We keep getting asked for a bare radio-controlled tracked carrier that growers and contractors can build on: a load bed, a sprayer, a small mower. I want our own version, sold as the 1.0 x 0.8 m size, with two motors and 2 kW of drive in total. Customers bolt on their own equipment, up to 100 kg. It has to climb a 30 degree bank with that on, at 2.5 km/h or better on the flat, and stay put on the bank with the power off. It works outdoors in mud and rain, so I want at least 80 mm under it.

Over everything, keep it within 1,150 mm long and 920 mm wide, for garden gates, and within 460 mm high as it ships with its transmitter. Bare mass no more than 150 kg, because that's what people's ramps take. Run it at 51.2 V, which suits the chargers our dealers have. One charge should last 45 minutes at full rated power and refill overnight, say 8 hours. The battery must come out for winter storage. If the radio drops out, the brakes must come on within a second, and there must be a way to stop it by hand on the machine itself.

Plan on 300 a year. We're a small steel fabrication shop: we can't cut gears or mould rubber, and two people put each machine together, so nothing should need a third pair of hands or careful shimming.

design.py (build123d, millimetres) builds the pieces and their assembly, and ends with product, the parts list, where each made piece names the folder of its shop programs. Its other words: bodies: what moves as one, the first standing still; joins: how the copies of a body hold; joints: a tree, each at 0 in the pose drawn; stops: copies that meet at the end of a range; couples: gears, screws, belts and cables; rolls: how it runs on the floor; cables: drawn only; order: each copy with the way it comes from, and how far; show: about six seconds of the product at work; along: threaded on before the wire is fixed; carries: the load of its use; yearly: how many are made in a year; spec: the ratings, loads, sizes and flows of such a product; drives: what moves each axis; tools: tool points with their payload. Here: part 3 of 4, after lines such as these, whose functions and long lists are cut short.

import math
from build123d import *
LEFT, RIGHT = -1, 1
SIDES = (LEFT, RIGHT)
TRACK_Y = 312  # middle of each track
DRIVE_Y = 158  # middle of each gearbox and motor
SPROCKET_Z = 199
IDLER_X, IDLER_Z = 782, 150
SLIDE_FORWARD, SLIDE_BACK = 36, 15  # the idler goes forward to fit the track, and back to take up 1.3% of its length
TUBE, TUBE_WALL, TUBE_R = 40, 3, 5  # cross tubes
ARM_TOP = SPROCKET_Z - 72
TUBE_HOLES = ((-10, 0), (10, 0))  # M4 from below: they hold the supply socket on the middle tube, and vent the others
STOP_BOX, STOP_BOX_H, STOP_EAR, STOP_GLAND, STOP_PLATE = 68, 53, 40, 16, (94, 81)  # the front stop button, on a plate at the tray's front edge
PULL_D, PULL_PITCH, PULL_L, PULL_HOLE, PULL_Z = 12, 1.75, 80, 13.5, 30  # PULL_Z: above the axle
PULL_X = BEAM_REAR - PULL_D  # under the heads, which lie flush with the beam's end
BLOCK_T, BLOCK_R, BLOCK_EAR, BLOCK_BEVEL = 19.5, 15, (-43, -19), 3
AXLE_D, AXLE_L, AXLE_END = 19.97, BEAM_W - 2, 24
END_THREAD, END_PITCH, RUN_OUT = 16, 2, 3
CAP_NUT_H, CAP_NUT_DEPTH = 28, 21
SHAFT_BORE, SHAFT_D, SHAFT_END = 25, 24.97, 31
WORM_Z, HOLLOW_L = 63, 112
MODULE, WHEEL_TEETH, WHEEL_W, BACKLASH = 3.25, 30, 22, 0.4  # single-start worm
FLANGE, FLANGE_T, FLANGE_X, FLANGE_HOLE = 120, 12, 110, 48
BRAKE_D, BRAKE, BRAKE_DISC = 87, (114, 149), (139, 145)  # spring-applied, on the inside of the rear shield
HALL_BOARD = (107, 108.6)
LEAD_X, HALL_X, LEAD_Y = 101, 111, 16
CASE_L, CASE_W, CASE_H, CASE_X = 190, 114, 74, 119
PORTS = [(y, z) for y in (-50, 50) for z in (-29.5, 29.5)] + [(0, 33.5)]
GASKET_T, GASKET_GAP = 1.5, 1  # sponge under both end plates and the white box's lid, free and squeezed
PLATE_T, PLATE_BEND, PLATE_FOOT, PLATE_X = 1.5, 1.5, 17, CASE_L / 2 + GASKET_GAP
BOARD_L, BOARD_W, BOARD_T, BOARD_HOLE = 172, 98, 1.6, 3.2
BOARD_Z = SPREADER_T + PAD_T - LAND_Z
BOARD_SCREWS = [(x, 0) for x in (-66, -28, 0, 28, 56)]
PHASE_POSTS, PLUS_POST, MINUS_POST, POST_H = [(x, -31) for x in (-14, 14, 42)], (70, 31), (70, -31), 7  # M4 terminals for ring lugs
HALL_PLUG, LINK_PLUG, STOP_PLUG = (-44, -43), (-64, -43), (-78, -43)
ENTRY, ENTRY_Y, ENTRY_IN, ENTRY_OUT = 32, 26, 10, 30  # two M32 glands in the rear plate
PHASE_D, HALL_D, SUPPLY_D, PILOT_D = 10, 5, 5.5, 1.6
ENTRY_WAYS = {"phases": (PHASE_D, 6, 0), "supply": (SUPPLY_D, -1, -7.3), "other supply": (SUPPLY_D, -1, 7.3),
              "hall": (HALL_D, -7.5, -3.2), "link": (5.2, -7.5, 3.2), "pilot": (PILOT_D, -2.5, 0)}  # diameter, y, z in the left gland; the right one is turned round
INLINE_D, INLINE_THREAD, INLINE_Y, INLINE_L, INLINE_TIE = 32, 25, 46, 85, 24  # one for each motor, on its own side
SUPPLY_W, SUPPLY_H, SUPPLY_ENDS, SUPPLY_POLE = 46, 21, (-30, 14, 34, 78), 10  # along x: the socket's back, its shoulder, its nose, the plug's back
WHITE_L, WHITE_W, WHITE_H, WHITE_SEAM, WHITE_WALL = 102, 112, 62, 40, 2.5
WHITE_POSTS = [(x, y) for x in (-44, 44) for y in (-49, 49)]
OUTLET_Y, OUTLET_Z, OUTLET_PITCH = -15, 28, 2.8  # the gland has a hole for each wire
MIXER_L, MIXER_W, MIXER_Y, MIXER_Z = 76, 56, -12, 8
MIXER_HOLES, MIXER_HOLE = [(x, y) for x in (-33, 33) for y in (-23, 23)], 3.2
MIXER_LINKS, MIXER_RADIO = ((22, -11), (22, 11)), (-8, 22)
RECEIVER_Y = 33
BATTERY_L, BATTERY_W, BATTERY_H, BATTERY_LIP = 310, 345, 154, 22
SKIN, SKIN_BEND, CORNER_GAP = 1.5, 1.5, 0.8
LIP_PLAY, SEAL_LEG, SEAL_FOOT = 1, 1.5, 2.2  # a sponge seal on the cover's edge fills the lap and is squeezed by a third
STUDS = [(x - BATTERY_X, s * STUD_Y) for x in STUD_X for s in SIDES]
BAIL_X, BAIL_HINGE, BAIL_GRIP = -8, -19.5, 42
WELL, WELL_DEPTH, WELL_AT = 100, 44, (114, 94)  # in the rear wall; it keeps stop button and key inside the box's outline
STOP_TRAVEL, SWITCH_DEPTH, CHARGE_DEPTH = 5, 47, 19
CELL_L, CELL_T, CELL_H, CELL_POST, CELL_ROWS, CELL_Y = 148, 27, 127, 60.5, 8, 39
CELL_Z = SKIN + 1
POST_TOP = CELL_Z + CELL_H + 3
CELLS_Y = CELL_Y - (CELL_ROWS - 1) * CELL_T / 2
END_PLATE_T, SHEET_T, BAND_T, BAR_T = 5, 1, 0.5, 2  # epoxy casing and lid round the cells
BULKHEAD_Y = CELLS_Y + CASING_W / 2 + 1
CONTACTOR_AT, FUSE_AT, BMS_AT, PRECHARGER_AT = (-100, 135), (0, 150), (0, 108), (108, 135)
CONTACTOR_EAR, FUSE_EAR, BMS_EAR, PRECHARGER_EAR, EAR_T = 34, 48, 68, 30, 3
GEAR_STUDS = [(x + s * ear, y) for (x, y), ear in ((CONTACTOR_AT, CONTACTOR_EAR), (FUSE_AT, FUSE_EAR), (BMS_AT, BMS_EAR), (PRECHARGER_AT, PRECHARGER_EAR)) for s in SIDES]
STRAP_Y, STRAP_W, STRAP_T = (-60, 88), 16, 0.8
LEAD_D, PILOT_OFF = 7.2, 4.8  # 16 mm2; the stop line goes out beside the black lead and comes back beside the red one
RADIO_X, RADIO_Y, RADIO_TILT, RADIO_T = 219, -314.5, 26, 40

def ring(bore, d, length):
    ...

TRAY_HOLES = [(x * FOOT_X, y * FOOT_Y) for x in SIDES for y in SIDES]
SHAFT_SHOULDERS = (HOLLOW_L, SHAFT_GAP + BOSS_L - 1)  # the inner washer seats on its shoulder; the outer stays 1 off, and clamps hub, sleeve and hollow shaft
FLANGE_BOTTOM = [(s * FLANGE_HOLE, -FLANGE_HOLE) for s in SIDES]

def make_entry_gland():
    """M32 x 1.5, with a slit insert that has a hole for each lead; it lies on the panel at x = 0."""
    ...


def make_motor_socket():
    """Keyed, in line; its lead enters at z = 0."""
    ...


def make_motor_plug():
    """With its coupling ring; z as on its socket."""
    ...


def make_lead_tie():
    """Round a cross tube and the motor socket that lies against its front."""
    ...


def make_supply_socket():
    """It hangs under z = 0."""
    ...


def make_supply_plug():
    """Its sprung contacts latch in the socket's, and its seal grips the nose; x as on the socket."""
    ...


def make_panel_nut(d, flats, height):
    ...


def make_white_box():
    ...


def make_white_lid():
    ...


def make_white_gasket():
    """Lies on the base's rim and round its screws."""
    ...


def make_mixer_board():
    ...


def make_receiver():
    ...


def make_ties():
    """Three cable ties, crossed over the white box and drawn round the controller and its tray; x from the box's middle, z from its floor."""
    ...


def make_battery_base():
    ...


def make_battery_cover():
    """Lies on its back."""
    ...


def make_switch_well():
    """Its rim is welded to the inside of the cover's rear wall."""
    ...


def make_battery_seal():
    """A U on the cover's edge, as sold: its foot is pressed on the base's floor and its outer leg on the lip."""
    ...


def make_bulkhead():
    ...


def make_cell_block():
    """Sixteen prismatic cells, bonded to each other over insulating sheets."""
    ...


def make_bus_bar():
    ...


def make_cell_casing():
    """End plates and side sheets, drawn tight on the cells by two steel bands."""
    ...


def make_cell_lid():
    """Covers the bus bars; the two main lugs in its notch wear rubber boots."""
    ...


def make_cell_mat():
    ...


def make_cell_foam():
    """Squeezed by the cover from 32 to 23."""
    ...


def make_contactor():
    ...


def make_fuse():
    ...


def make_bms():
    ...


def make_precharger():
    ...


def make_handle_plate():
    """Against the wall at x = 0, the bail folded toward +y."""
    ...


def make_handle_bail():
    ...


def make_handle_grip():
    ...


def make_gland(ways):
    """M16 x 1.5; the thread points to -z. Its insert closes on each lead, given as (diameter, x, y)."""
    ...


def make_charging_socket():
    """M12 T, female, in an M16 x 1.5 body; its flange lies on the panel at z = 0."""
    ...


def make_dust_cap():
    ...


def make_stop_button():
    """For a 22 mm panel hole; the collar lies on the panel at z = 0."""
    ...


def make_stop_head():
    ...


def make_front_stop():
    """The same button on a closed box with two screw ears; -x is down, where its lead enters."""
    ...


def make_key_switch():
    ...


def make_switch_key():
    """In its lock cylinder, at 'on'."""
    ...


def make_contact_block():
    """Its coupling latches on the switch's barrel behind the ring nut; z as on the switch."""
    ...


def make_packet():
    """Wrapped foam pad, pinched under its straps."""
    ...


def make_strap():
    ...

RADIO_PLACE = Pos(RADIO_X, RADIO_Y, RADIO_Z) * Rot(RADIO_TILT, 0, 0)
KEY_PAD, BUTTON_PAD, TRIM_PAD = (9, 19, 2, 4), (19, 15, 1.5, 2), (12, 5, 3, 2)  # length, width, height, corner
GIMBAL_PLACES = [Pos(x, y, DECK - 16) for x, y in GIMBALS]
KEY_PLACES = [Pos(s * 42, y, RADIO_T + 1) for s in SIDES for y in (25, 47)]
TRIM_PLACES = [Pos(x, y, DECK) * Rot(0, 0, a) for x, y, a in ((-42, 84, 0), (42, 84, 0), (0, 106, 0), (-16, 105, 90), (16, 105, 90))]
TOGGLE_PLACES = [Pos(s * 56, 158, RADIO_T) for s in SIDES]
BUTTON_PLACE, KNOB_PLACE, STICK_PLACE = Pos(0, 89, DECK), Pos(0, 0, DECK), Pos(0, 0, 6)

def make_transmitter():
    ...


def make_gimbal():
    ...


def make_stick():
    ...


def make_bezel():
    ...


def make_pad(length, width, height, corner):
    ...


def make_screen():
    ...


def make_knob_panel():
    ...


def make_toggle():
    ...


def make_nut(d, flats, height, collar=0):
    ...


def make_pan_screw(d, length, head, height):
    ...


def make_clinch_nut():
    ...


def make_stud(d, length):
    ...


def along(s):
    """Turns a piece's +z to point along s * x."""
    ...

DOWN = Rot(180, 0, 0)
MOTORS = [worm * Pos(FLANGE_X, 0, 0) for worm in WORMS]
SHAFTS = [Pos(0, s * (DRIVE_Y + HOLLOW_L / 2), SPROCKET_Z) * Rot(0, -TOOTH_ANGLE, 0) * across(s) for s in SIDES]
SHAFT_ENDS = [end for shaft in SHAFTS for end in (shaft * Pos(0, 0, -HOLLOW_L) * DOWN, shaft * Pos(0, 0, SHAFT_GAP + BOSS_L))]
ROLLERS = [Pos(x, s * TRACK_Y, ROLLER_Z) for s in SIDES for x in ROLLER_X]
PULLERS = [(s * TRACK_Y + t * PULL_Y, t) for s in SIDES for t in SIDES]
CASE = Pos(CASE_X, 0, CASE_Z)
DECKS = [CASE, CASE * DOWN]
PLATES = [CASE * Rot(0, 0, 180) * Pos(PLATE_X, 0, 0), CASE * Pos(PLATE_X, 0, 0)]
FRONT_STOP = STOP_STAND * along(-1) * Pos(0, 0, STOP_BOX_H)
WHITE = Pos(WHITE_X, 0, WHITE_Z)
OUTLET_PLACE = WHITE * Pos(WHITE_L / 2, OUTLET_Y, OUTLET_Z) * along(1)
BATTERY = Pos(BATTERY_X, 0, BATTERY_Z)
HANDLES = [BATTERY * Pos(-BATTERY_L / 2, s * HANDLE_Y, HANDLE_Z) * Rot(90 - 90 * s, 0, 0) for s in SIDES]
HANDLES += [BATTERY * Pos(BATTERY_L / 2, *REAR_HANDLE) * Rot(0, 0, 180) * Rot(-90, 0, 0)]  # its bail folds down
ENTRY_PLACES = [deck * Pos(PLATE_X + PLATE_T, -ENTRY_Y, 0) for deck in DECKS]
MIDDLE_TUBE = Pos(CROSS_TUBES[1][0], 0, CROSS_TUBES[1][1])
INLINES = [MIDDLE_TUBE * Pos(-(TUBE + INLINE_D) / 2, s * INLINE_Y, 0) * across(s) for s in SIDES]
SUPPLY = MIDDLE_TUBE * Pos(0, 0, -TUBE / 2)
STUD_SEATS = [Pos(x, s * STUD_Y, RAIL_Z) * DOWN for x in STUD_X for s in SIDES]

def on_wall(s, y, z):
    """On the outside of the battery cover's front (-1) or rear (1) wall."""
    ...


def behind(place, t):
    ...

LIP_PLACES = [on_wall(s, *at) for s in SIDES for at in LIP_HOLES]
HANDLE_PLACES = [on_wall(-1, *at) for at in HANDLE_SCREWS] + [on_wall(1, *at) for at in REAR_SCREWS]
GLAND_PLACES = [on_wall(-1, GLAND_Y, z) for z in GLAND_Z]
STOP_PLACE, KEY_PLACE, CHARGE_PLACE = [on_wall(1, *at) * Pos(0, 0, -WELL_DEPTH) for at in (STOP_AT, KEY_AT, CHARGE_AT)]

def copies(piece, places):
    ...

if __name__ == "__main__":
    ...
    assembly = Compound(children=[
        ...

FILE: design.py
        *copies(make_pan_screw(3, 10, 5.6, 2.4), [plate * Pos(PLATE_T, y, z) * along(1) for plate in PLATES for y, z in PORTS] + [WHITE * Pos(x, y, WHITE_SEAM + GASKET_GAP + 3) for x, y in WHITE_POSTS]),  # Screw M3x10
        *copies(make_pan_screw(4, 6, 8, 3.1), [CASE * Pos(x, y, PLATE_T - CASE_H / 2) for x, y in TRAY_HOLES] + [p * Pos(0, 0, SKIN + LIP_PLAY) for p in LIP_PLACES] + [p * Pos(0, 0, 2) for p in HANDLE_PLACES]),  # Screw M4x6
        *copies(make_entry_gland(), ENTRY_PLACES),  # Entry gland
        *copies(make_panel_nut(ENTRY, 36, 5), [behind(p * along(1), PLATE_T) for p in ENTRY_PLACES]),  # Panel nut M32
        *copies(make_motor_socket(), INLINES),  # Motor socket
        *copies(make_motor_plug(), INLINES),  # Motor plug
        *copies(make_lead_tie(), [MIDDLE_TUBE * Pos(0, s * (INLINE_Y + INLINE_TIE), 0) for s in SIDES]),  # Lead tie
        SUPPLY * make_supply_socket(),  # Supply socket
        SUPPLY * make_supply_plug(),  # Supply plug
        *copies(make_pan_screw(4, 25, 8, 3.1), [SUPPLY * Pos(*at, -SUPPLY_H) * DOWN for at in TUBE_HOLES]),  # Screw M4x25
        WHITE * make_white_box(),  # White box
        WHITE * Pos(0, 0, WHITE_SEAM + GASKET_GAP) * make_white_lid(),  # White lid
        WHITE * Pos(0, 0, WHITE_SEAM + GASKET_GAP - GASKET_T) * make_white_gasket(),  # White gasket
        OUTLET_PLACE * make_gland([(2, x * OUTLET_PITCH, y * OUTLET_PITCH) for x in (-0.5, 0.5) for y in (-1.5, -0.5, 0.5, 1.5)]),  # Link gland
        WHITE * Pos(0, MIXER_Y, MIXER_Z) * make_mixer_board(),  # Mixer board
        *copies(make_pan_screw(3, 6, 5.6, 2.4), [WHITE * Pos(x, y + MIXER_Y, MIXER_Z + BOARD_T) for x, y in MIXER_HOLES] + [deck * Pos(*at, BOARD_Z + BOARD_T) for deck in DECKS for at in BOARD_SCREWS]),  # Screw M3x6
        WHITE * Pos(0, RECEIVER_Y, WHITE_WALL) * make_receiver(),  # Receiver
        WHITE * make_ties(),  # Cable ties
        BATTERY * make_battery_base(),  # Battery base
        BATTERY * Pos(0, 0, BATTERY_H) * DOWN * make_battery_cover(),  # Battery cover
        on_wall(1, *WELL_AT) * Pos(0, 0, -WELL_DEPTH - SKIN) * make_switch_well(),  # Switch well
        BATTERY * make_battery_seal(),  # Battery seal
        BATTERY * Pos(0, BULKHEAD_Y, SKIN) * make_bulkhead(),  # Bulkhead
        BATTERY * Pos(0, CELLS_Y, SKIN) * make_cell_mat(),  # Cell mat
        BATTERY * Pos(0, 0, CELL_Z) * make_cell_block(),  # Cell block
        *copies(make_bus_bar(), [BATTERY * Pos(s * (CELL_L / 2 + (-1) ** k * CELL_POST), CELL_Y - (k + 0.5) * CELL_T, POST_TOP) for s in SIDES for k in range(CELL_ROWS - 1)] + [BATTERY * Pos(0, CELL_Y - (CELL_ROWS - 1) * CELL_T, POST_TOP) * Rot(0, 0, 90)]),  # Bus bar
        BATTERY * Pos(0, CELLS_Y, CELL_Z) * make_cell_casing(),  # Cell casing
        BATTERY * Pos(0, CELLS_Y, POST_TOP + BAR_T) * make_cell_lid(),  # Cell lid
        *copies(make_cell_foam(), [BATTERY * Pos(s * CELL_L / 2, CELLS_Y, CELL_Z + CELL_H) for s in SIDES]),  # Cell foam
        BATTERY * Pos(*CONTACTOR_AT, SKIN) * make_contactor(),  # Contactor
        BATTERY * Pos(*FUSE_AT, SKIN) * make_fuse(),  # Fuse
        BATTERY * Pos(*BMS_AT, SKIN) * make_bms(),  # Battery management
        BATTERY * Pos(*PRECHARGER_AT, SKIN) * make_precharger(),  # Precharger
        *copies(make_stud(4, 10), [BATTERY * Pos(x, y, 0) for x, y in GEAR_STUDS]),  # Stud M4
        *copies(make_nut(4, 7, 3.2, 1.8), [BATTERY * Pos(x, y, SKIN + EAR_T) for x, y in GEAR_STUDS]),  # Lock nut M4
        *copies(make_stud(6, 16), [BATTERY * Pos(x, y, SKIN) * DOWN for x, y in STUDS]),  # Stud M6
        *copies(ring(6.4, 12, 1.6), STUD_SEATS),  # Washer M6
        *copies(make_nut(6, 10, 5.2, 1.8), [seat * Pos(0, 0, 1.6) for seat in STUD_SEATS]),  # Lock nut M6
        *copies(make_clinch_nut(), [behind(p, SKIN) for p in LIP_PLACES + HANDLE_PLACES]),  # Clinch nut
        *copies(make_handle_plate(), HANDLES),  # Handle plate
        *copies(make_handle_bail(), HANDLES),  # Handle bail
        *copies(make_handle_grip(), HANDLES),  # Handle grip
        *copies(make_gland([(LEAD_D, 0, 0), (PILOT_D, 0, PILOT_OFF)]), GLAND_PLACES),  # Gland
        *copies(make_panel_nut(16, 19, 2.8), [behind(p, SKIN) for p in GLAND_PLACES + [CHARGE_PLACE]] + [behind(OUTLET_PLACE, WHITE_WALL)]),  # Panel nut M16
        CHARGE_PLACE * make_charging_socket(),  # Charging socket
        CHARGE_PLACE * make_dust_cap(),  # Dust cap
        STOP_PLACE * make_stop_button(),  # Stop button
        STOP_PLACE * make_stop_head(),  # Stop button head
        STOP_PLACE * make_contact_block(),  # Stop button contact
        FRONT_STOP * make_front_stop(),  # Front stop
        FRONT_STOP * make_stop_head(),  # Front stop head
        KEY_PLACE * make_key_switch(),  # Key switch
        KEY_PLACE * make_switch_key(),  # Switch key
        KEY_PLACE * make_contact_block(),  # Key switch contact
        *copies(ring(22, 29, 6), [behind(p, SKIN) for p in (STOP_PLACE, KEY_PLACE)]),  # Ring nut
        BATTERY * Pos(0, 0, BATTERY_H) * make_packet(),  # Packet
        *copies(make_strap(), [BATTERY * Pos(0, y, 0) for y in STRAP_Y]),  # Strap
        RADIO_PLACE * make_transmitter(),  # Transmitter
        *copies(make_gimbal(), [RADIO_PLACE * p for p in GIMBAL_PLACES]),  # Transmitter gimbal
        *copies(make_stick(), [RADIO_PLACE * p * STICK_PLACE for p in GIMBAL_PLACES]),  # Transmitter stick
        RADIO_PLACE * Pos(0, 38, RADIO_T - 2) * make_bezel(),  # Transmitter bezel
        RADIO_PLACE * Pos(0, 38, RADIO_T - 2) * make_screen(),  # Transmitter screen
        *copies(make_pad(*KEY_PAD), [RADIO_PLACE * p for p in KEY_PLACES]),  # Transmitter key
        RADIO_PLACE * BUTTON_PLACE * make_pad(*BUTTON_PAD),  # Transmitter button
        *copies(make_pad(*TRIM_PAD), [RADIO_PLACE * p for p in TRIM_PLACES]),  # Transmitter trim
        RADIO_PLACE * KNOB_PLACE * make_knob_panel(),  # Transmitter knob
        *copies(make_toggle(), [RADIO_PLACE * p for p in TOGGLE_PLACES]),  # Transmitter toggle
    ])


# ---------------------------------------------------------------- product
def named(piece, *numbers):
    return [f"{piece}-{n}" for n in numbers]


def span(piece, first, last):
    return named(piece, *range(first, last + 1))


def made(name, material, finish):
    return {name: {"folder": name.lower().replace(" ", "_"), "material": material, "finish": finish}}


def unit(bought, parts):
    """The parts of one bought unit: name -> (material, finish, grams, and further words)."""
    return {name: {"bought": bought, "material": p[0], "finish": p[1], "grams": p[2], **(p[3] if len(p) > 3 else {})} for name, p in parts.items()}


def thread(male, d, pitch, start, end):
    return {"male": male, "d": d, "pitch": pitch, "from": list(start), "to": list(end)}


def on_axis(*threads):
    """Threads about z, each as (male, d, pitch, from, to)."""
    return {"threads": [thread(male, d, pitch, (0, 0, start), (0, 0, end)) for male, d, pitch, start, end in threads]}


S235, BLACK, YELLOW_ZINC, ZINC, SILVER = "mild steel S235", "black paint", "brass", "zinc steel", "#c4c8cc paint"
CAST, STEEL, NBR = ("aluminium A380", SILVER), ("bearing steel 100Cr6", "steel"), ("rubber NBR", "black rubber")
GREY, DARK, EPOXY = "#3a3d42 plastic", "black plastic", ("phenolic laminate", "#c9c36a plastic")

pieces = {}
for name in ("Cross tube", "Left beam", "Right beam", "Left rail", "Right rail", "Load pad", "Controller tray", "Stop plate", "Large gusset", "Small gusset", "Tension lug", "Idler hub", "Idler disc", "Idler rim"):
    pieces |= made(name, S235, BLACK)
for name in ("Roller spacer", "Idler spacer", "Side spacer", "Tension block"):
    pieces |= made(name, S235, ZINC)
for name in ("Battery base", "Battery cover", "Switch well", "Bulkhead"):
    pieces |= made(name, "steel DC01", "#26282b paint")
for name in ("Drive arm", "Arm nose", "Sprocket", "Sprocket hub"):
    pieces |= made(name, "structural steel S355", BLACK)
for name in ("Front plate", "Rear plate"):
    pieces |= made(name, "aluminium 5052-H32", "aluminium")
for name in ("Driver board", "Mixer board"):
    pieces |= made(name, "FR4", "green plastic")
pieces |= made("Roller hub", S235, YELLOW_ZINC) | made("Roller dish", S235, YELLOW_ZINC)
pieces |= made("Axle", "steel C45", ZINC) | made("Drive shaft", "alloy steel 42CrMo4", ZINC) | made("Shaft sleeve", S235, ZINC) | made("Crush sleeve", "structural steel S355", ZINC)
pieces |= made("Controller case", "aluminium 6063-T6", "aluminium") | made("Heat spreader", "aluminium 6063-T6", "aluminium") | made("Case gasket", "foam", "black rubber")  # closed-cell EPDM
pieces |= {name: {"bought": size} for name, size in {
    "Foot bolt": "ISO4017 M8x40", "Washer M8": "ISO7089 M8", "Lock nut M8": "ISO7040 M8", "Screw M3x10": "ISO7045 M3x10", "Screw M3x6": "ISO7045 M3x6",
    "Screw M4x6": "ISO7045 M4x6", "Screw M4x8": "ISO7045 M4x8", "Screw M4x25": "ISO7045 M4x25", "Washer M6": "ISO7089 M6",
    "Stud M4": "STUD M4x10", "Lock nut M4": "ISO10511 M4", "Stud M6": "STUD M6x16", "Lock nut M6": "ISO7040 M6", "Clinch nut": "CLINCH M4"}.items()}
pieces |= {
    # Screws in steel or aluminium, and nuts without a locking insert, are set with medium threadlocker, which also seals those in the battery's and the controller's walls.
    "Shaft nut": {"bought": "ISO4032 M16", "finish": YELLOW_ZINC},  # 100 N m
    "Upper flange screw": {"bought": "ISO4762 M8x40", "finish": "blackened steel"},
    "Lower flange screw": {"bought": "ISO4762 M8x25", "finish": "blackened steel"},
}
pieces |= unit("deep-groove ball bearing 6204-2RS, 20 x 47 x 14, greased, with two contact seals", {"Wheel bearing inner": (*STEEL, 36), "Wheel bearing outer": (*STEEL, 70)})
pieces |= unit("washer M16, 17 x 40 x 3, zinc plated", {"Large washer": ("mild steel", ZINC, 24)})
pieces |= unit("socket head cap screw M12 x 80, fully threaded, class 10.9", {"Tension screw": ("bolt steel 23MnB4", "blackened steel", 80, on_axis((True, PULL_D, PULL_PITCH, -PULL_L, 0)))})
pieces |= unit("split spring washer DIN127 B16, 16.2 x 27.4 x 3.5, zinc plated", {"Spring washer": ("spring steel", ZINC, 9)})
pieces |= unit("domed cap nut M16, 28 high, zinc plated", {"Cap nut": ("cold-heading steel C10C", ZINC, 54, on_axis((False, END_THREAD, END_PITCH, 0, CAP_NUT_DEPTH)))})  # 100 N m
pieces |= unit("thick washer DIN7349 M16, 17 x 40 x 6, zinc plated", {"Thick washer": ("mild steel", ZINC, 48)})
pieces |= unit("parallel key DIN6885 A 8 x 7 x 70, steel C45", {"Gearbox key": ("steel C45", "steel", 30)})
pieces |= unit("parallel key DIN6885 A 8 x 7 x 32, steel C45", {"Sprocket key": ("steel C45", "steel", 13)})
pieces |= unit("opened split pin ISO1234 4 x 25, in 16 mm pin, zinc-plated steel", {"Split pin": ("mild steel", ZINC, 3, {"set": True})})
pieces |= unit("rubber track belt 148 x 60 x 37, with steel cores and cords", {"Track": ("rubber NR", "#34383e rubber", 9800)})
pieces |= unit("worm gearbox reducer NMRV063, 30:1, 120 square input flange, filled with oil", {
    "Gearbox housing": (*CAST, 2150), "Gearbox cover": (*CAST, 260), "Gearbox cover screw": ("bolt steel 23MnB4", YELLOW_ZINC, 6),
    "Motor adapter": (*CAST, 560, {"threads": [thread(False, 8, 1.25, (FLANGE_X, y, z), (FLANGE_X - FLANGE_T, y, z)) for y, z in FLANGE_BOTTOM]}),
    "Worm": ("case-hardening steel 16MnCr5", "steel", 700), "Worm wheel": ("phosphor bronze", "bronze", 520), "Hollow shaft": ("cast iron", "steel", 1250),
    "Worm nose bearing inner": (*STEEL, 45), "Worm nose bearing outer": (*STEEL, 85), "Worm input bearing inner": (*STEEL, 55), "Worm input bearing outer": (*STEEL, 100),
    "Output bearing inner": (*STEEL, 90), "Output bearing outer": (*STEEL, 155), "Input seal": (*NBR, 12), "Output seal": (*NBR, 25), "Worm end cap": (*NBR, 18),
    "Worm circlip": ("spring steel", "blackened steel", 8)})
pieces |= unit("brushless motor 48 V 1000 W, 3000 rpm, 3.2 N m, 26 A, with Hall sensors, thermistor, fan and a spring-applied brake of 4 N m, coil 48 V 18 W", {
    "Motor flange": (*CAST, 450), "Motor housing": ("aluminium 6063-T6", "aluminium", 820), "Motor stator": ("electrical steel M400-50A", "steel", 1310),
    "Motor winding": ("copper", "copper", 620), "Motor rotor": ("electrical steel M400-50A", "blackened steel", 710), "Motor shaft": ("steel C45", "steel", 600),
    "Motor front bearing inner": (*STEEL, 36), "Motor front bearing outer": (*STEEL, 70), "Motor rear bearing inner": (*STEEL, 15), "Motor rear bearing outer": (*STEEL, 30),
    "Hall board": ("FR4", "green plastic", 10), "Motor shield": (*CAST, 290), "Motor fan": ("PA6", DARK, 35), "Motor cowl": ("PP", DARK, 50),
    "Cowl screw": ("bolt steel 23MnB4", ZINC, 1.5), "Brake magnet": ("mild steel", ZINC, 900), "Brake disc": ("phenolic laminate", GREY, 70)})
pieces |= unit("insulating thermal pad 176 x 44 x 0.5, glass-reinforced silicone, 3 W/mK, punched", {"Thermal pad": ("silicone", "grey rubber", 10)})
pieces |= unit("nylon cable gland M32 x 1.5 with a slit multi-hole insert", {"Entry gland": ("PA6", DARK, 32, {"threads": [thread(True, ENTRY, 1.5, (-ENTRY_IN, 0, 0), (0, 0, 0))]})})
pieces |= unit("keyed waterproof in-line socket M25, 3 poles of 50 A and 8 signal pins, 60 V", {"Motor socket": ("PA6-GF30", DARK, 45, on_axis((True, INLINE_THREAD, 1.5, 39, 52)))})

pieces |= unit("keyed waterproof in-line plug M25, 3 poles of 50 A and 8 signal pins, 60 V", {"Motor plug": ("PA6-GF30", DARK, 40, on_axis((False, INLINE_THREAD, 1.5, 42, 52)))})
pieces |= unit("keyed battery connector, fixed socket, 2 poles of 120 A and 2 pilot pins, 150 V, with seals", {"Supply socket": ("PC", GREY, 70)})
pieces |= unit("keyed battery connector, cable plug, 2 poles of 120 A and 2 pilot pins, 150 V, with seals", {"Supply plug": ("PC", GREY, 70)})
pieces |= unit("circular power connector M12 T, female, 4 pins, panel socket, front mount, 63 V DC, 12 A a pin", {"Charging socket": ("brass C360", "chrome", 18, on_axis((True, 16, 1.5, -15, 0), (False, 12, 1, -5, 4)))})
pieces |= unit("screw-in dust cap M12 x 1", {"Dust cap": ("PA6", DARK, 2, on_axis((True, 12, 1, -4, 4)))})
pieces |= unit("panel nut M32 x 1.5", {"Panel nut M32": ("brass C360", "chrome", 12, on_axis((False, ENTRY, 1.5, 0, 5)))})
pieces |= unit("panel nut M16 x 1.5", {"Panel nut M16": ("brass C360", "chrome", 3, on_axis((False, 16, 1.5, 0, 2.8)))})
pieces |= unit("ring nut M22 x 1.5", {"Ring nut": ("PA6", DARK, 2, on_axis((False, 22, 1.5, 0, 6)))})
pieces |= unit("brass cable gland M16 x 1.5, with an insert for 7.2 and 1.6 mm", {"Gland": ("brass C360", "chrome", 20, on_axis((True, 16, 1.5, -6, 0)))})
INSERTS = [thread(False, 3, 0.5, (x, y, WHITE_SEAM), (x, y, WHITE_SEAM - 12)) for x, y in WHITE_POSTS] + [thread(False, 3, 0.5, (x, y + MIXER_Y, MIXER_Z), (x, y + MIXER_Y, 1.5)) for x, y in MIXER_HOLES]
pieces |= unit("ABS enclosure 112 x 102 x 62, flanged base with M3 inserts", {"White box": ("ABS", "#eeeeea plastic", 95, {"threads": INSERTS})})
pieces |= unit("ABS enclosure 112 x 102 x 62, lid with sponge gasket", {"White lid": ("ABS", "#eeeeea plastic", 52), "White gasket": ("foam", "black rubber", 0.5)})
pieces |= unit("brass cable gland M16 x 1.5, with a slit insert for eight wires of 2 mm", {"Link gland": ("brass C360", "chrome", 20, on_axis((True, 16, 1.5, -6, 0)))})
pieces |= unit("radio receiver 2.4 GHz, 7 channels, 5 V, inner aerial, with failsafe", {"Receiver": ("ABS", DARK, 10)})
pieces |= unit("three nylon cable ties 6 x 650, crossed", {"Cable ties": ("PA6", DARK, 12, {"flexible": True})})
pieces |= unit("nylon cable tie 4.8 x 250", {"Lead tie": ("PA6", DARK, 1.5, {"flexible": True})})
pieces |= unit("LiFePO4 cell block, 16 prismatic cells of 3.2 V 50 Ah with welded bus bars, 51.2 V, banded in an epoxy casing", {
    "Cell block": ("aluminium", "#2f62b5 plastic", 16600), "Bus bar": ("aluminium", "aluminium", 4), "Cell casing": (*EPOXY, 980), "Cell lid": (*EPOXY, 100)})
pieces |= unit("epoxy insulating sheet 297 x 225 x 1", {"Cell mat": (*EPOXY, 120)})
pieces |= unit("soft EPDM sponge strip 170 x 25 x 32, self-adhesive", {"Cell foam": ("foam", "black rubber", 14)})
pieces |= unit("EPDM sponge edge seal, U section for 1.5 sheet, 1.31 m, mitred and bonded into a frame", {"Battery seal": ("foam", "black rubber", 25)})
pieces |= unit("DC contactor 150 A, coil 48 V 4 W with suppressor", {"Contactor": ("PBT-GF30 V0", DARK, 260)})
pieces |= unit("precharge relay 48 V, 47 ohm 25 W, with a coil output delayed 2 s", {"Precharger": ("PBT-GF30 V0", DARK, 60)})
pieces |= unit("fuse block 80 V with a 100 A main fuse, a 10 A fuse for charging and a 3 A fuse for the stop line", {"Fuse": ("PBT-GF30 V0", "#8a2a22 plastic", 90)})
pieces |= unit("battery management and protection unit (BMS), 16S LiFePO4, 120 A, with thermistor", {"Battery management": ("aluminium", "#b3261e paint", 300)})
pieces |= unit("folding chest handle 100 mm, sprung, stainless, with rubber grip", {"Handle plate": ("stainless steel 304", "chrome", 85), "Handle bail": ("stainless steel 304", "chrome", 50), "Handle grip": ("rubber EPDM", "black rubber", 14)})
BARREL = on_axis((True, 22, 1.5, -9, 0))
pieces |= unit("latching emergency stop button for a 22 mm hole, 40 mm head, turn to release", {"Stop button": ("PA6", DARK, 14, BARREL), "Stop button head": ("PA6", "red plastic", 14)})
pieces |= unit("latching emergency stop button in a sealed box 68 x 68 x 53 with a cable gland, 40 mm head, turn to release, 1 NC, 60 V 3 A", {
    "Front stop": ("ABS", "#e6b412 plastic", 200), "Front stop head": ("PA6", "red plastic", 14)})
pieces |= unit("on-off key switch for a 22 mm hole", {"Key switch": ("zinc", "chrome", 35, BARREL), "Switch key": ("brass C360", "chrome", 22)})
pieces |= unit("switch contact block 1 NC, 60 V 3 A, with clip-on coupling", {"Stop button contact": ("PA6", DARK, 16)})
pieces |= unit("switch contact block 1 NO, 60 V 3 A, with clip-on coupling", {"Key switch contact": ("PA6", DARK, 16)})
pieces |= unit("packing foam pad in film, 340 x 205 x 35", {"Packet": ("foam", "#f2f4f8 plastic", 70)})  # it and the straps are for shipping, and come off before use
pieces |= unit("PET strapping band 16 x 0.8", {"Strap": ("PET", "#1f7a3c plastic", 16, {"flexible": True})})
pieces |= unit("two-stick radio transmitter 2.4 GHz, 7 channels, with its cells", {
    "Transmitter": ("ABS", "#e4e8ec plastic", 470), "Transmitter gimbal": ("ABS", DARK, 20), "Transmitter stick": ("aluminium", "#d9a514 paint", 3), "Transmitter bezel": ("ABS", GREY, 5),
    "Transmitter screen": ("glass", "#c8e2ea plastic", 6), "Transmitter key": ("ABS", GREY, 1), "Transmitter button": ("ABS", GREY, 1), "Transmitter trim": ("ABS", DARK, 1),
    "Transmitter knob": ("ABS", DARK, 5), "Transmitter toggle": ("brass C360", "chrome", 3)})

# Threads of the made pieces
pieces["Axle"]["threads"] = [thread(True, END_THREAD, END_PITCH, (0, 0, s * (AXLE_L / 2 + RUN_OUT)), (0, 0, s * (AXLE_L / 2 + AXLE_END))) for s in SIDES]
pieces["Drive shaft"]["threads"] = [thread(True, END_THREAD, END_PITCH, (0, 0, s * (z + RUN_OUT)), (0, 0, s * (z + SHAFT_END))) for s, z in zip(SIDES, SHAFT_SHOULDERS)]
pieces["Tension block"]["threads"] = [thread(False, PULL_D, PULL_PITCH, *[(x, PULL_Z, BLOCK_T / 2) for x in BLOCK_EAR])]


def put(names, way=(0, 0, 1), travel=60):
    return {"put": [names] if isinstance(names, str) else names, "from": list(way), "travel": travel}


def first(names):
    return {"put": [names] if isinstance(names, str) else names}


def group(name, *steps):
    return {"group": name, "steps": list(steps)}


def way_of(place):
    return [round(v, 6) for v in place.z_axis.direction]


UP, BELOW, FORE, AFT = (0, 0, 1), (0, 0, -1), (-1, 0, 0), (1, 0, 0)
bodies, joins, joints, stops, couples, drives = {"frame": []}, [], [], [], [], []
frame_steps, running_steps, drive_steps = [], [], []
FORWARD = [0, -1, 0]  # a wheel that turns about this drives the chassis toward its front

for n, (s, side, beam) in enumerate(((LEFT, "left", "Left beam-1"), (RIGHT, "right", "Right beam-1")), 1):
    one = lambda *names: [f"{name}-{n}" for name in names]
    pair = lambda *names: [copy for name in names for copy in named(name, 2 * n - 1, 2 * n)]
    out, inward, y, track = (0, s, 0), (0, -s, 0), s * TRACK_Y, f"Track-{n}"
    arm, nose, rail = *one("Drive arm", "Arm nose"), f"{side.title()} rail-1"

    # MIG welded frame
    joins += [[beam, c, "weld"] for c in pair("Tension lug") + span("Cross tube", 1, 3)]
    joins += [[arm, "Cross tube-1", "weld"], [arm, nose, "weld"], *[[rail, c, "weld"] for c in span("Cross tube", 2, 3) + pair("Load pad")]]
    for gusset, tube in zip(pair("Small gusset", "Large gusset"), named("Cross tube", 1, 1, 2, 3)):
        joins += [[gusset, beam, "weld"], [gusset, tube, "weld"]]
    joins += [[gusset, c, "weld"] for gusset in named("Small gusset", 3 + 2 * n, 4 + 2 * n) for c in (arm, "Cross tube-1")]
    frame_steps += [group(f"{side} beam", first(beam), put(pair("Tension lug"), BELOW, 100)), group(f"{side} arm", first(arm), put(nose, (-1, 0, 1)))]

    # Tension slide: with the cap nuts eased, the two screws draw it back against the track; the cap nuts then clamp it
    idler = 4 + n
    bodies[f"{side} slide"] = [f"Axle-{idler}", *one("Idler spacer"), *pair("Tension block"), *[c for p in ("Side spacer", "Large washer", "Spring washer", "Cap nut", "Wheel bearing inner") for c in named(p, 2 * idler - 1, 2 * idler)]]
    backed_out, drawn_in, free = [360 * mm / PULL_PITCH for mm in (-SLIDE_FORWARD, SLIDE_BACK, PULL_X - PULL_L - IDLER_X - BLOCK_EAR[1])]
    joints.append({"name": f"{side} tension", "type": "slide", "on": "frame", "moves": f"{side} slide", "at": [IDLER_X, y, IDLER_Z], "axis": [1, 0, 0], "range": [-SLIDE_FORWARD, SLIDE_BACK],
                   "after": {f"{side} tension screw {t}": backed_out for t in "ab"}, "holds_by": [f"Large washer-{2 * idler}", beam]})
    for k, t in zip((2 * n - 1, 2 * n), "ab"):
        bodies[f"{side} tension screw {t}"] = [f"Tension screw-{k}"]
        joints.append({"name": f"{side} tension screw {t}", "type": "screw", "on": f"{side} slide", "moves": f"{side} tension screw {t}", "at": [PULL_X, PULLERS[k - 1][0], IDLER_Z + PULL_Z],
                       "axis": list(FORE), "pitch": PULL_PITCH, "range": [free, drawn_in], "comes_out": True, "after": {f"{side} tension": SLIDE_BACK}})
        stops.append({"joint": f"{side} tension screw {t}", "at": drawn_in, "between": [f"Tension screw-{k}", f"Tension lug-{k}"]})
    stops += [{"joint": f"{side} tension", "at": -SLIDE_FORWARD, "between": [f"Axle-{idler}", beam]}, {"joint": f"{side} tension", "at": SLIDE_BACK, "between": [f"Tension block-{2 * n}", f"Tension lug-{2 * n}"]}]

    # Each wheel is built up on its axle, and goes into the beam's slots as one
    for w, name in ((2 * n - 1, f"{side} front roller"), (2 * n, f"{side} rear roller"), (idler, f"{side} idler")):
        two = lambda piece: named(piece, 2 * w - 1, 2 * w)
        if w == idler:
            hub, disc, tyre, spacer = one("Idler hub", "Idler disc", "Idler rim", "Idler spacer")
            shell, blocks, at, on = [disc, tyre], pair("Tension block"), [IDLER_X, y, IDLER_Z], f"{side} slide"
            joins += [[hub, disc, "weld"], [disc, tyre, "weld"]]
            welding = [put(disc, (0, 1, 0)), put(tyre, (0, 1, 0))]
            way_in = {**put(f"@{name}", AFT, 200), "turn": {"at": at, "axis": FORWARD, "angle": 70}}  # the blocks pass under the lugs ears first, and are then swung up
        else:
            hub, spacer, shell, blocks, at, on = f"Roller hub-{w}", f"Roller spacer-{w}", two("Roller dish"), [], list(ROLLERS[w - 1].position), "frame"
            tyre = shell[0]
            joins += [[hub, dish, "weld"] for dish in shell]
            welding = [put(dish, (0, t, 0)) for dish, t in zip(shell, SIDES)]
            way_in = put(f"@{name}", BELOW, 220)
        outer, inner = two("Wheel bearing outer"), two("Wheel bearing inner")
        bodies[name] = [hub, *shell, *outer]
        joins += [[c, hub, "press"] for c in outer]
        joints.append({"name": name, "type": "hinge", "on": on, "moves": name, "at": at, "axis": FORWARD})
        couples.append({"follows": name, "drive": f"{side} sprocket", "between": [tyre, f"Sprocket-{n}"], "belt": track})
        running_steps += [
            group(name, first(hub), *welding, put([outer[0], inner[0]], (0, -1, 0), 30), put(f"Axle-{w}", (0, -1, 0), 150), put(spacer, (0, 1, 0), 130), put([outer[1], inner[1]], (0, 1, 0), 80),
                  *[put(c, (0, t, 0), 60) for c, t in zip(two("Side spacer") + blocks, SIDES * 2)]),
            way_in, *[put(c, (0, t, 0), 26) for piece in ("Large washer", "Spring washer", "Cap nut") for c, t in zip(two(piece), SIDES)]]
    running_steps.append(put(pair("Tension screw"), AFT, PULL_L + 5))

    # Drive: motor, worm gearbox, shaft, sprocket
    washers, nuts, pins = pair("Thick washer"), pair("Shaft nut"), pair("Split pin")
    shaft, spacer, long_key, short_key, hub, sprocket = one("Drive shaft", "Shaft sleeve", "Gearbox key", "Sprocket key", "Sprocket hub", "Sprocket")
    wheel_parts = one("Worm wheel", "Hollow shaft") + pair("Output bearing inner")
    worm_parts = one("Worm", "Worm nose bearing inner", "Worm input bearing inner")
    rotor_parts = one("Motor rotor", "Motor shaft", "Motor fan", "Brake disc", "Motor front bearing inner", "Motor rear bearing inner")
    gearbox = one("Gearbox housing", "Gearbox cover", "Motor adapter", "Worm end cap", "Worm circlip", "Worm nose bearing outer", "Worm input bearing outer", "Input seal")
    gearbox += pair("Output bearing outer", "Output seal") + span("Gearbox cover screw", 8 * n - 7, 8 * n) + wheel_parts + worm_parts
    motor = one("Motor flange", "Motor housing", "Motor stator", "Motor winding", "Motor front bearing outer", "Motor rear bearing outer", "Hall board", "Brake magnet", "Motor shield", "Motor cowl")
    motor += span("Cowl screw", 4 * n - 3, 4 * n) + rotor_parts
    bodies[f"{side} sprocket"] = [shaft, spacer, long_key, short_key, hub, sprocket, *washers, *nuts, *pins, *wheel_parts]
    bodies[f"{side} rotor"] = worm_parts + rotor_parts
    joins.append([hub, sprocket, "weld"])
    joints += [{"name": f"{side} sprocket", "type": "hinge", "on": "frame", "moves": f"{side} sprocket", "at": [0, s * DRIVE_Y, SPROCKET_Z], "axis": FORWARD},
               {"name": f"{side} rotor", "type": "hinge", "on": "frame", "moves": f"{side} rotor", "at": [FLANGE_X, s * DRIVE_Y, SPROCKET_Z + WORM_Z], "axis": [1, 0, 0]}]
    couples.append({"follows": f"{side} rotor", "drive": f"{side} sprocket", "ratio": WHEEL_TEETH, "between": one("Worm", "Worm wheel"), "unit": True})
    drives.append({"joint": f"{side} sprocket", "by": one("Motor stator", "Motor rotor"), "rated": 70, "peak": 140, "speed": 640, "brake": True})
    feet, key_way = range(4 * n - 3, 4 * n + 1), way_of(SHAFTS[n - 1] * along(1))
    drive_steps += [
        group(f"{side} drive", first(gearbox), put(motor, AFT), put(named("Washer M8", 7 + 2 * n, 8 + 2 * n, 11 + 2 * n, 12 + 2 * n), UP, 25), put(pair("Upper flange screw"), FORE, 45),
              put(named("Lock nut M8", 7 + 2 * n, 8 + 2 * n), AFT, 15), put(named("Washer M8", 15 + 2 * n, 16 + 2 * n), BELOW, 25), put(pair("Lower flange screw"), AFT, 30)),
        put(f"@{side} drive", UP, 220),
        *[put(named(piece, *feet[k::2]), (0, t, 0), 20) for piece in ("Washer M8", "Lock nut M8") for k, t in enumerate(SIDES)],
        *[step for k in feet for step in (group(f"foot bolt {k}", first(f"Foot bolt-{k}"), put(f"Crush sleeve-{k}", UP, 45)), put(f"@foot bolt {k}", BELOW, 45))],
        group(f"{side} shaft", first(shaft), put(spacer, out, 160), put([long_key, short_key], key_way, 15)), put(f"@{side} shaft", out, 150),
        put(washers[0], inward, 35), put(nuts[0], inward, 30),
        group(f"{side} sprocket", first(hub), put(sprocket, out)), put(f"@{side} sprocket", out, 80), put(washers[1], out, 35), put(nuts[1], out, 30),
        *[put(pin, way_of(end * along(1)), 35) for pin, end in zip(pins, SHAFT_ENDS[2 * n - 2:])]]

frame_steps += [put("@left beam", (0, -1, 0)), put("@right beam", (0, 1, 0)), put(span("Large gusset", 1, 4) + span("Small gusset", 1, 4), FORE, 40),
                put(["@left arm"], BELOW), put(["@right arm"], BELOW), put(span("Small gusset", 5, 8)), put(["Left rail-1", "Right rail-1"]), put(span("Load pad", 1, 4)), put("Controller tray-1"), put("Stop plate-1", FORE, 40)]
joins += [["Controller tray-1", "Cross tube-1", "weld"], ["Stop plate-1", "Controller tray-1", "weld"], ["Switch well-1", "Battery cover-1", "weld"], ["Bulkhead-1", "Battery base-1", "weld"]]  # the bulkhead is spot welded
joins += [["Receiver-1", "White box-1", "glue"], ["White gasket-1", "White lid-1", "glue"], ["Battery seal-1", "Battery cover-1", "glue"], ["Case gasket-1", "Front plate-1", "glue"], ["Case gasket-2", "Rear plate-1", "glue"]]
joins += [[f"Lead tie-{n}", c, "tie"] for n in (1, 2) for c in ("Cross tube-2", f"Motor socket-{n}")] + [["Supply plug-1", "Supply socket-1", "press"]]
joins += [["Stop button contact-1", "Stop button-1", "clamp"], ["Key switch contact-1", "Key switch-1", "clamp"]]
joins += [["Cable ties-1", c, "tie"] for c in ("White lid-1", "Controller case-1")] + [["White box-1", "Controller case-1", "rests"]]
joins += [[c, "Battery base-1", "press"] for c in span("Stud M4", 1, 8) + span("Stud M6", 1, 4)] + [[c, "Battery cover-1", "press"] for c in span("Clinch nut", 1, 21)]
joins += [["Cell mat-1", "Battery base-1", "glue"]] + [[c, "Cell block-1", "glue"] for c in ("Cell mat-1", "Cell casing-1", "Cell foam-1", "Cell foam-2")] + [["Cell lid-1", "Cell casing-1", "glue"]]
joins += [[strap, c, "tie"] for strap in span("Strap", 1, 2) for c in ("Packet-1", "Battery base-1")] + [["Packet-1", "Battery cover-1", "rests"]]
joins += [[bar, "Cell block-1", "weld"] for bar in span("Bus bar", 1, 15)]  # laser welded by the cells' maker
joins += [["Transmitter bezel-1", c, "glue"] for c in ("Transmitter-1", "Transmitter screen-1")] + [["Transmitter knob-1", "Transmitter-1", "glue"]]
joins += [["Transmitter-1", c, "rests"] for c in ("Track-1", "Motor housing-1")]

# Controls and handles on the battery
bodies |= {"stop head": ["Stop button head-1"], "front stop head": ["Front stop head-1"], "key": ["Switch key-1"]}
joints += [{"name": "stop", "type": "slide", "on": "frame", "moves": "stop head", "at": list(STOP_PLACE.position), "axis": list(FORE), "range": [0, STOP_TRAVEL], "holds_by": ["Stop button head-1", "Stop button-1"]},
           {"name": "key", "type": "hinge", "on": "frame", "moves": "key", "at": list(KEY_PLACE.position), "axis": list(AFT), "range": [0, 90], "holds_by": ["Switch key-1", "Key switch-1"]}]
stops += [{"joint": "stop", "at": at, "between": ["Stop button head-1", "Stop button-1"]} for at in (0, STOP_TRAVEL)]
joints.append({"name": "front stop", "type": "slide", "on": "frame", "moves": "front stop head", "at": list(FRONT_STOP.position), "axis": list(AFT), "range": [0, STOP_TRAVEL], "holds_by": ["Front stop head-1", "Front stop-1"]})
stops += [{"joint": "front stop", "at": at, "between": ["Front stop head-1", "Front stop-1"]} for at in (0, STOP_TRAVEL)]
for n, (side, handle) in enumerate(zip(("left", "right", "rear"), HANDLES), 1):
    bodies[f"{side} bail"] = [f"Handle bail-{n}", f"Handle grip-{n}"]
    joints.append({"name": f"{side} handle", "type": "hinge", "on": "frame", "moves": f"{side} bail", "at": list((handle * Pos(BAIL_X, BAIL_HINGE, 0)).position), "axis": way_of(handle), "range": [0, 90], "holds_by": "hand"})  # its own spring folds it
    stops += [{"joint": f"{side} handle", "at": 0, "between": [f"Handle grip-{n}", "Battery cover-1"]}, {"joint": f"{side} handle", "at": 90, "between": [f"Handle bail-{n}", f"Handle plate-{n}"]}]

TRANSMITTER = [c for name, count in (("", 1), (" gimbal", 2), (" stick", 2), (" bezel", 1), (" screen", 1), (" key", 4), (" button", 1), (" trim", 5), (" knob", 1), (" toggle", 2)) for c in span("Transmitter" + name, 1, count)]
order = [
    first(span("Cross tube", 1, 3)), *frame_steps, *running_steps, *drive_steps,
    {"put": ["Track-1"], "in_place": "wound"}, {"put": ["Track-2"], "in_place": "wound"},  # endless, and levered on with the idlers slid forward
    *[group(f"{deck} board", first(f"Heat spreader-{n}"), put(f"Thermal pad-{n}", way, 10), put(f"Driver board-{n}", way, 10), put(span("Screw M3x6", 5 * n, 5 * n + 4), way, 10)) for n, deck, way in ((1, "lower", UP), (2, "upper", BELOW))],
    group("front plate", first("Front plate-1"), put("Case gasket-1", AFT, 10)),
    group("rear plate", first("Rear plate-1"), put("Case gasket-2", FORE, 10), put(span("Entry gland", 1, 2), AFT, 20), put(span("Panel nut M32", 1, 2), FORE, 20)),
    # The harness is drawn 250 through the slack glands, and its lugs and plugs go on both boards on the bench. The boards go in 1 clear of their lands,
    # the rear plate follows along the leads, and the glands are tightened last. Either board comes off its leads again with a screwdriver.
    group("controller", first("Controller case-1"), put("@front plate", FORE, 20), put(span("Screw M3x10", 1, 5), FORE, 15),
          {"put": ["@lower board"], "path": [[0, 0, 1], [200, 0, 0]]}, put(span("Screw M4x8", 1, 2), BELOW, 12),
          {"put": ["@upper board"], "path": [[0, 0, -1], [200, 0, 0]]}, put(span("Screw M4x8", 3, 4), UP, 12),
          put("@rear plate", AFT, 30), put(span("Screw M3x10", 6, 10), AFT, 15)),
    put("@controller", UP, 120), put(span("Screw M4x6", 1, 4), UP, 10),
    put(["Front stop-1", "Front stop head-1"], FORE, 60), put(span("Screw M4x8", 5, 6), FORE, 12),
    put("Supply socket-1", BELOW, 20), put(span("Screw M4x25", 1, 2), BELOW, 30), put(span("Motor socket", 1, 2), FORE, 30), {"put": span("Lead tie", 1, 2), "in_place": "tied"},
    *[put(f"Motor plug-{n}", (0, s, 0), 15) for n, s in enumerate(SIDES, 1)],
    group("white box", first("White box-1"), put("Link gland-1", AFT, 10), put("Panel nut M16-4", FORE, 12), put("Receiver-1"), put("Mixer board-1"), put(span("Screw M3x6", 1, 4), UP, 10), put(["White lid-1", "White gasket-1"]), put(span("Screw M3x10", 11, 14), UP, 35)),
    put("@white box"), {"put": ["Cable ties-1"], "in_place": "tied"},
    group("battery cover", first("Battery cover-1"), put("Switch well-1", FORE, 30), put(named("Clinch nut", 1, 2, 3, *range(7, 17)), AFT, 5), put(named("Clinch nut", 4, 5, 6, *range(17, 22)), FORE, 5),
          *[put([f"Handle {part}-{n}" for part in ("plate", "bail", "grip")], way, 20) for n, way in ((1, FORE), (2, FORE), (3, AFT))],
          put(span("Screw M4x6", 11, 20), FORE, 15), put(span("Screw M4x6", 21, 25), AFT, 15),
          put(span("Gland", 1, 2), FORE, 15), put(span("Panel nut M16", 1, 2), AFT, 12), put("Charging socket-1", AFT, 70), put("Panel nut M16-3", FORE, 25), put("Dust cap-1", AFT, 15),
          put(["Stop button-1", "Stop button head-1"], AFT, 70), put(["Key switch-1", "Switch key-1"], AFT, 70), put(span("Ring nut", 1, 2), FORE, 20), put(["Stop button contact-1", "Key switch contact-1"], FORE, 15),
          put("Battery seal-1", BELOW, 25)),
    group("battery", first("Battery base-1"), put("Bulkhead-1"), put(span("Stud M4", 1, 8), BELOW, 15), put(span("Stud M6", 1, 4), UP, 20),
          put(["Contactor-1", "Fuse-1", "Battery management-1", "Precharger-1"], UP, 30), put(span("Lock nut M4", 1, 8), UP, 10), put("Cell mat-1", UP, 30),
          put(["Cell block-1", "Cell casing-1", "Cell lid-1"] + span("Bus bar", 1, 15), UP, 120), put(span("Cell foam", 1, 2)),
          put("@battery cover", UP, 170), put(span("Screw M4x6", 5, 7), FORE, 10), put(span("Screw M4x6", 8, 10), AFT, 10),  # the cover is pressed down on its seal while these go in
          put("Packet-1"), {"put": span("Strap", 1, 2), "in_place": "tied"}),
    put("@battery", UP, 100), put(span("Washer M6", 1, 4), BELOW, 15), put(span("Lock nut M6", 1, 4), BELOW, 15), put("Supply plug-1", AFT, 25),
    put(TRANSMITTER),
]


def cable(d, colour, *corners, beside=0):
    """Straight runs between the corners, joined by bends of a little over three diameters: its own, or those of a lead that it runs beside."""
    points = [Vector(p) for p in corners]
    ways = [(b - a).normalized() for a, b in zip(points, points[1:])]
    through = [(points[0], ways[0])]
    for corner, a, b in zip(points[1:], ways, ways[1:]):
        lead = 3.3 * max(d, beside) * math.tan(math.radians(a.get_angle(b)) / 2)
        through += [(corner - a * lead, a), (corner + b * lead, b)]
    through.append((points[-1], ways[-1]))
    kept = [p for k, p in enumerate(through) if k in (0, len(through) - 1) or min((p[0] - through[j][0]).length for j in (k - 1, -1)) > 1]
    return {"d": d, "finish": f"{colour} rubber", "through": [["frame", [round(v, 2) for v in p], [round(v, 4) for v in w]] for p, w in kept]}


def within(place, *points):
    return [tuple((place * Pos(*p)).position) for p in points]


#  51.2 V, 52 A rated and 100 A peak: cells > 100 A fuse > 150 A contactor > red lead (16 mm2) > 120 A supply plug > 6 mm2 to each driver board (26 A rated, 50 A peak);
#   back by the black lead and the 120 A BMS. No other plug has the supply plug's shape.
#  51.2 V, 1 A, the stop line: 3 A fuse > key switch > rear stop button > the supply plug's first pilot pin > front stop button > both boards' converters and both brake coils (0.4 A each)
#   and, by the second pilot pin, the precharger. The key and both stop buttons so cut the drives twice, by the contactor and by the gates' supply, and the springs put the brakes on; so does a trip of the BMS or a pulled plug.
#  Precharger: 47 ohm across the contactor fills the boards' 4600 uF with 1.2 A at most; after 2 s it feeds the contactor's coil, which returns by the BMS.
#  58.4 V, 8 A: charging socket > 10 A fuse > cells; back by the BMS. Two pins a pole.
#  12 V, 0.1 A: step-down converter on each driver board > its three gate drivers and its comparator.
#  5 V, 0.1 A: regulator on each driver board > its processor, its motor's Hall sensors and, by the link wires, the mixer board and the receiver.
#  Left motor: lower driver board > left gland > left motor plug, by a 3 x 4 mm2 phase cable and an 8-core cable for Hall sensors, thermistor and brake. Right motor: upper
#   board, right gland and plug. Each motor's lead reaches its own socket only. Each fan turns with its rotor.
#  Slowing down charges the battery. At 65 V on the bus or 64 A in a leg, the board's comparator turns the bridge off and lets the brake on.
#  Receiver > mixer board (throttle, steering, enable) > a serial link to each driver board (speed, direction, brake). Loss of signal brakes both within 0.5 s.
#  The battery's cover lifts clear of the cells on the loops of its switch and charging wires, once the glands are eased and the supply plug is pulled.
cables = []
ON_BOARD, INSIDE, OUTSIDE = BOARD_Z + BOARD_T, PLATE_X + PLATE_T - ENTRY_IN, PLATE_X + PLATE_T + ENTRY_OUT
ON_POST, WAYS = ON_BOARD + POST_H, {name: (y - ENTRY_Y, z) for name, (_, y, z) in ENTRY_WAYS.items()}
supply_x, _, supply_z = (SUPPLY * Pos(SUPPLY_ENDS[0], 0, -SUPPLY_H / 2)).position
for s, deck, motor, inline in zip(SIDES, DECKS, MOTORS, INLINES):
    (mx, _, axis_z), (ix, iy, iz), plug_y = motor.position, inline.position, s * (INLINE_Y + INLINE_L)

    # Phases: terminals > gland > motor socket, and motor plug > winding
    wy, wz = WAYS["phases"]
    for (x, y), colour, lane, (dy, dz) in zip(PHASE_POSTS, ("yellow", "green", "blue"), (-6, -12, -18), ((2.4, -1.4), (0, 2.7), (-2.4, -1.4))):
        cables.append(cable(4.4, colour, *within(deck, (x, y, ON_POST), (x + 18, lane, -10), (76, wy + dy, wz + dz), (INSIDE, wy + dy, wz + dz))))
    start, (x, y, z) = within(deck, (INSIDE, wy, wz), (OUTSIDE + 28, wy, wz))
    cables.append(cable(PHASE_D, "black", start, (x, y, z), (325, s * 14, iz - 3), (ix, s * 10, iz - 3), (ix, iy, iz - 3)))
    cables.append(cable(PHASE_D, "black", (mx + LEAD_X, s * DRIVE_Y, axis_z - 38), (mx + LEAD_X, s * DRIVE_Y, 168), (ix, s * 170, iz - 3), (ix, plug_y, iz - 3)))

    # Hall sensors, thermistor and brake
    (hx, hy), (wy, wz) = HALL_PLUG, WAYS["hall"]
    inside = within(deck, (hx, hy, ON_BOARD), (hx, hy, -6.5), (58, hy, -6.5), (78, wy, wz), (OUTSIDE + 40, wy, wz))
    cables.append(cable(HALL_D, "grey", *inside, (335, s * 26, iz + 7), (ix, s * 22, iz + 7), (ix, iy, iz + 7)))
    x, y = mx + HALL_X, s * DRIVE_Y + LEAD_Y
    cables.append(cable(HALL_D, "grey", (x, y, axis_z - 33), (x, y, 183), (ix, s * 160, iz + 7), (ix, plug_y, iz + 7)))
    cables += [cable(PILOT_D, colour, *within(motor, (HALL_BOARD[1], y, 30), (BRAKE[0], y, 30))) for y, colour in ((-2, "red"), (2, "black"))]

    # Supply and stop line: terminals > glands > supply socket
    wy, wz = WAYS["supply"]
    for (x, y), colour, t, pole in ((PLUS_POST, "red", -1, SUPPLY_POLE), (MINUS_POST, "black", 1, -SUPPLY_POLE)):
        *inside, (x, y, z) = within(deck, (x, y, ON_POST), (INSIDE, t * wy, wz), (OUTSIDE + 16, t * wy, wz))
        low = supply_z + 3 * s
        cables.append(cable(SUPPLY_D, colour, *inside, (x, y, z), (292 + 12 * s, y * (1.3 + 0.3 * s), low), (385, pole, low), (supply_x, pole, low)))
    (hx, hy), (wy, wz) = STOP_PLUG, WAYS["pilot"]
    inside = within(deck, (hx, hy, ON_BOARD), (hx, hy, -13), (hx + 20, -49, -13), (62, -49, -13), (80, wy, wz), (OUTSIDE + 12, wy, wz))
    cables.append(cable(PILOT_D, "red", *inside, (290, s * 36, supply_z), (385, s * 18, supply_z), (supply_x, s * 18, supply_z)))

    # Link: driver board > gland > mixer board
    (hx, hy), (wy, wz) = LINK_PLUG, WAYS["link"]
    cables.append(cable(4, "grey", *within(deck, (hx, hy, ON_BOARD), (hx, hy, -7), (hx + 30, -48, -7), (56, -48, -7), (78, wy, wz), (INSIDE, wy, wz))))
    (px, py, pz), (lx, ly) = within(deck, (INSIDE, wy, wz))[0], MIXER_LINKS[s > 0]
    for k, colour in enumerate(("red", "black", "red", "green" if s > 0 else "red")):
        dy, dz = (k % 2 - 0.5) * 2.2, (k // 2 - 0.5) * 2.2
        hy, hz = OUTLET_Y + (s + k % 2 - 0.5) * OUTLET_PITCH, OUTLET_Z + (k // 2 - 0.5) * OUTLET_PITCH
        inside = within(WHITE, (lx + dz, ly + MIXER_Y + dy, MIXER_Z + BOARD_T), (lx + dz, ly + MIXER_Y + dy, hz), (42, hy, hz), (78, hy, hz))
        cables.append(cable(2, colour, *inside, (262 + 7 * k, py * 0.55 + 3 * dy, 326 - 5 * k), (287 + 5 * k, py * 1.3 + 3 * dy, pz + 6 + dz), (256, py + dy, pz + dz), (px, py + dy, pz + dz)))
# Front stop button: under the tray and over the front cross tube to the supply socket's pilot pins
(x, _, z), low, over = within(FRONT_STOP, (-STOP_BOX / 2 - STOP_GLAND, 0, -STOP_BOX_H / 2))[0], supply_z - 8, ARM_TOP + TUBE + 4
cables.append(cable(4, "black", (x, 0, z), (x, 0, over), (200, 0, over), (270, 0, low), (supply_x, 0, low)))
cables.append(cable(3, "grey", *within(WHITE, (14, RECEIVER_Y, WHITE_WALL + 7), (14, RECEIVER_Y, 32), (MIXER_RADIO[0], MIXER_RADIO[1] + MIXER_Y, 32), (MIXER_RADIO[0], MIXER_RADIO[1] + MIXER_Y, MIXER_Z + BOARD_T))))
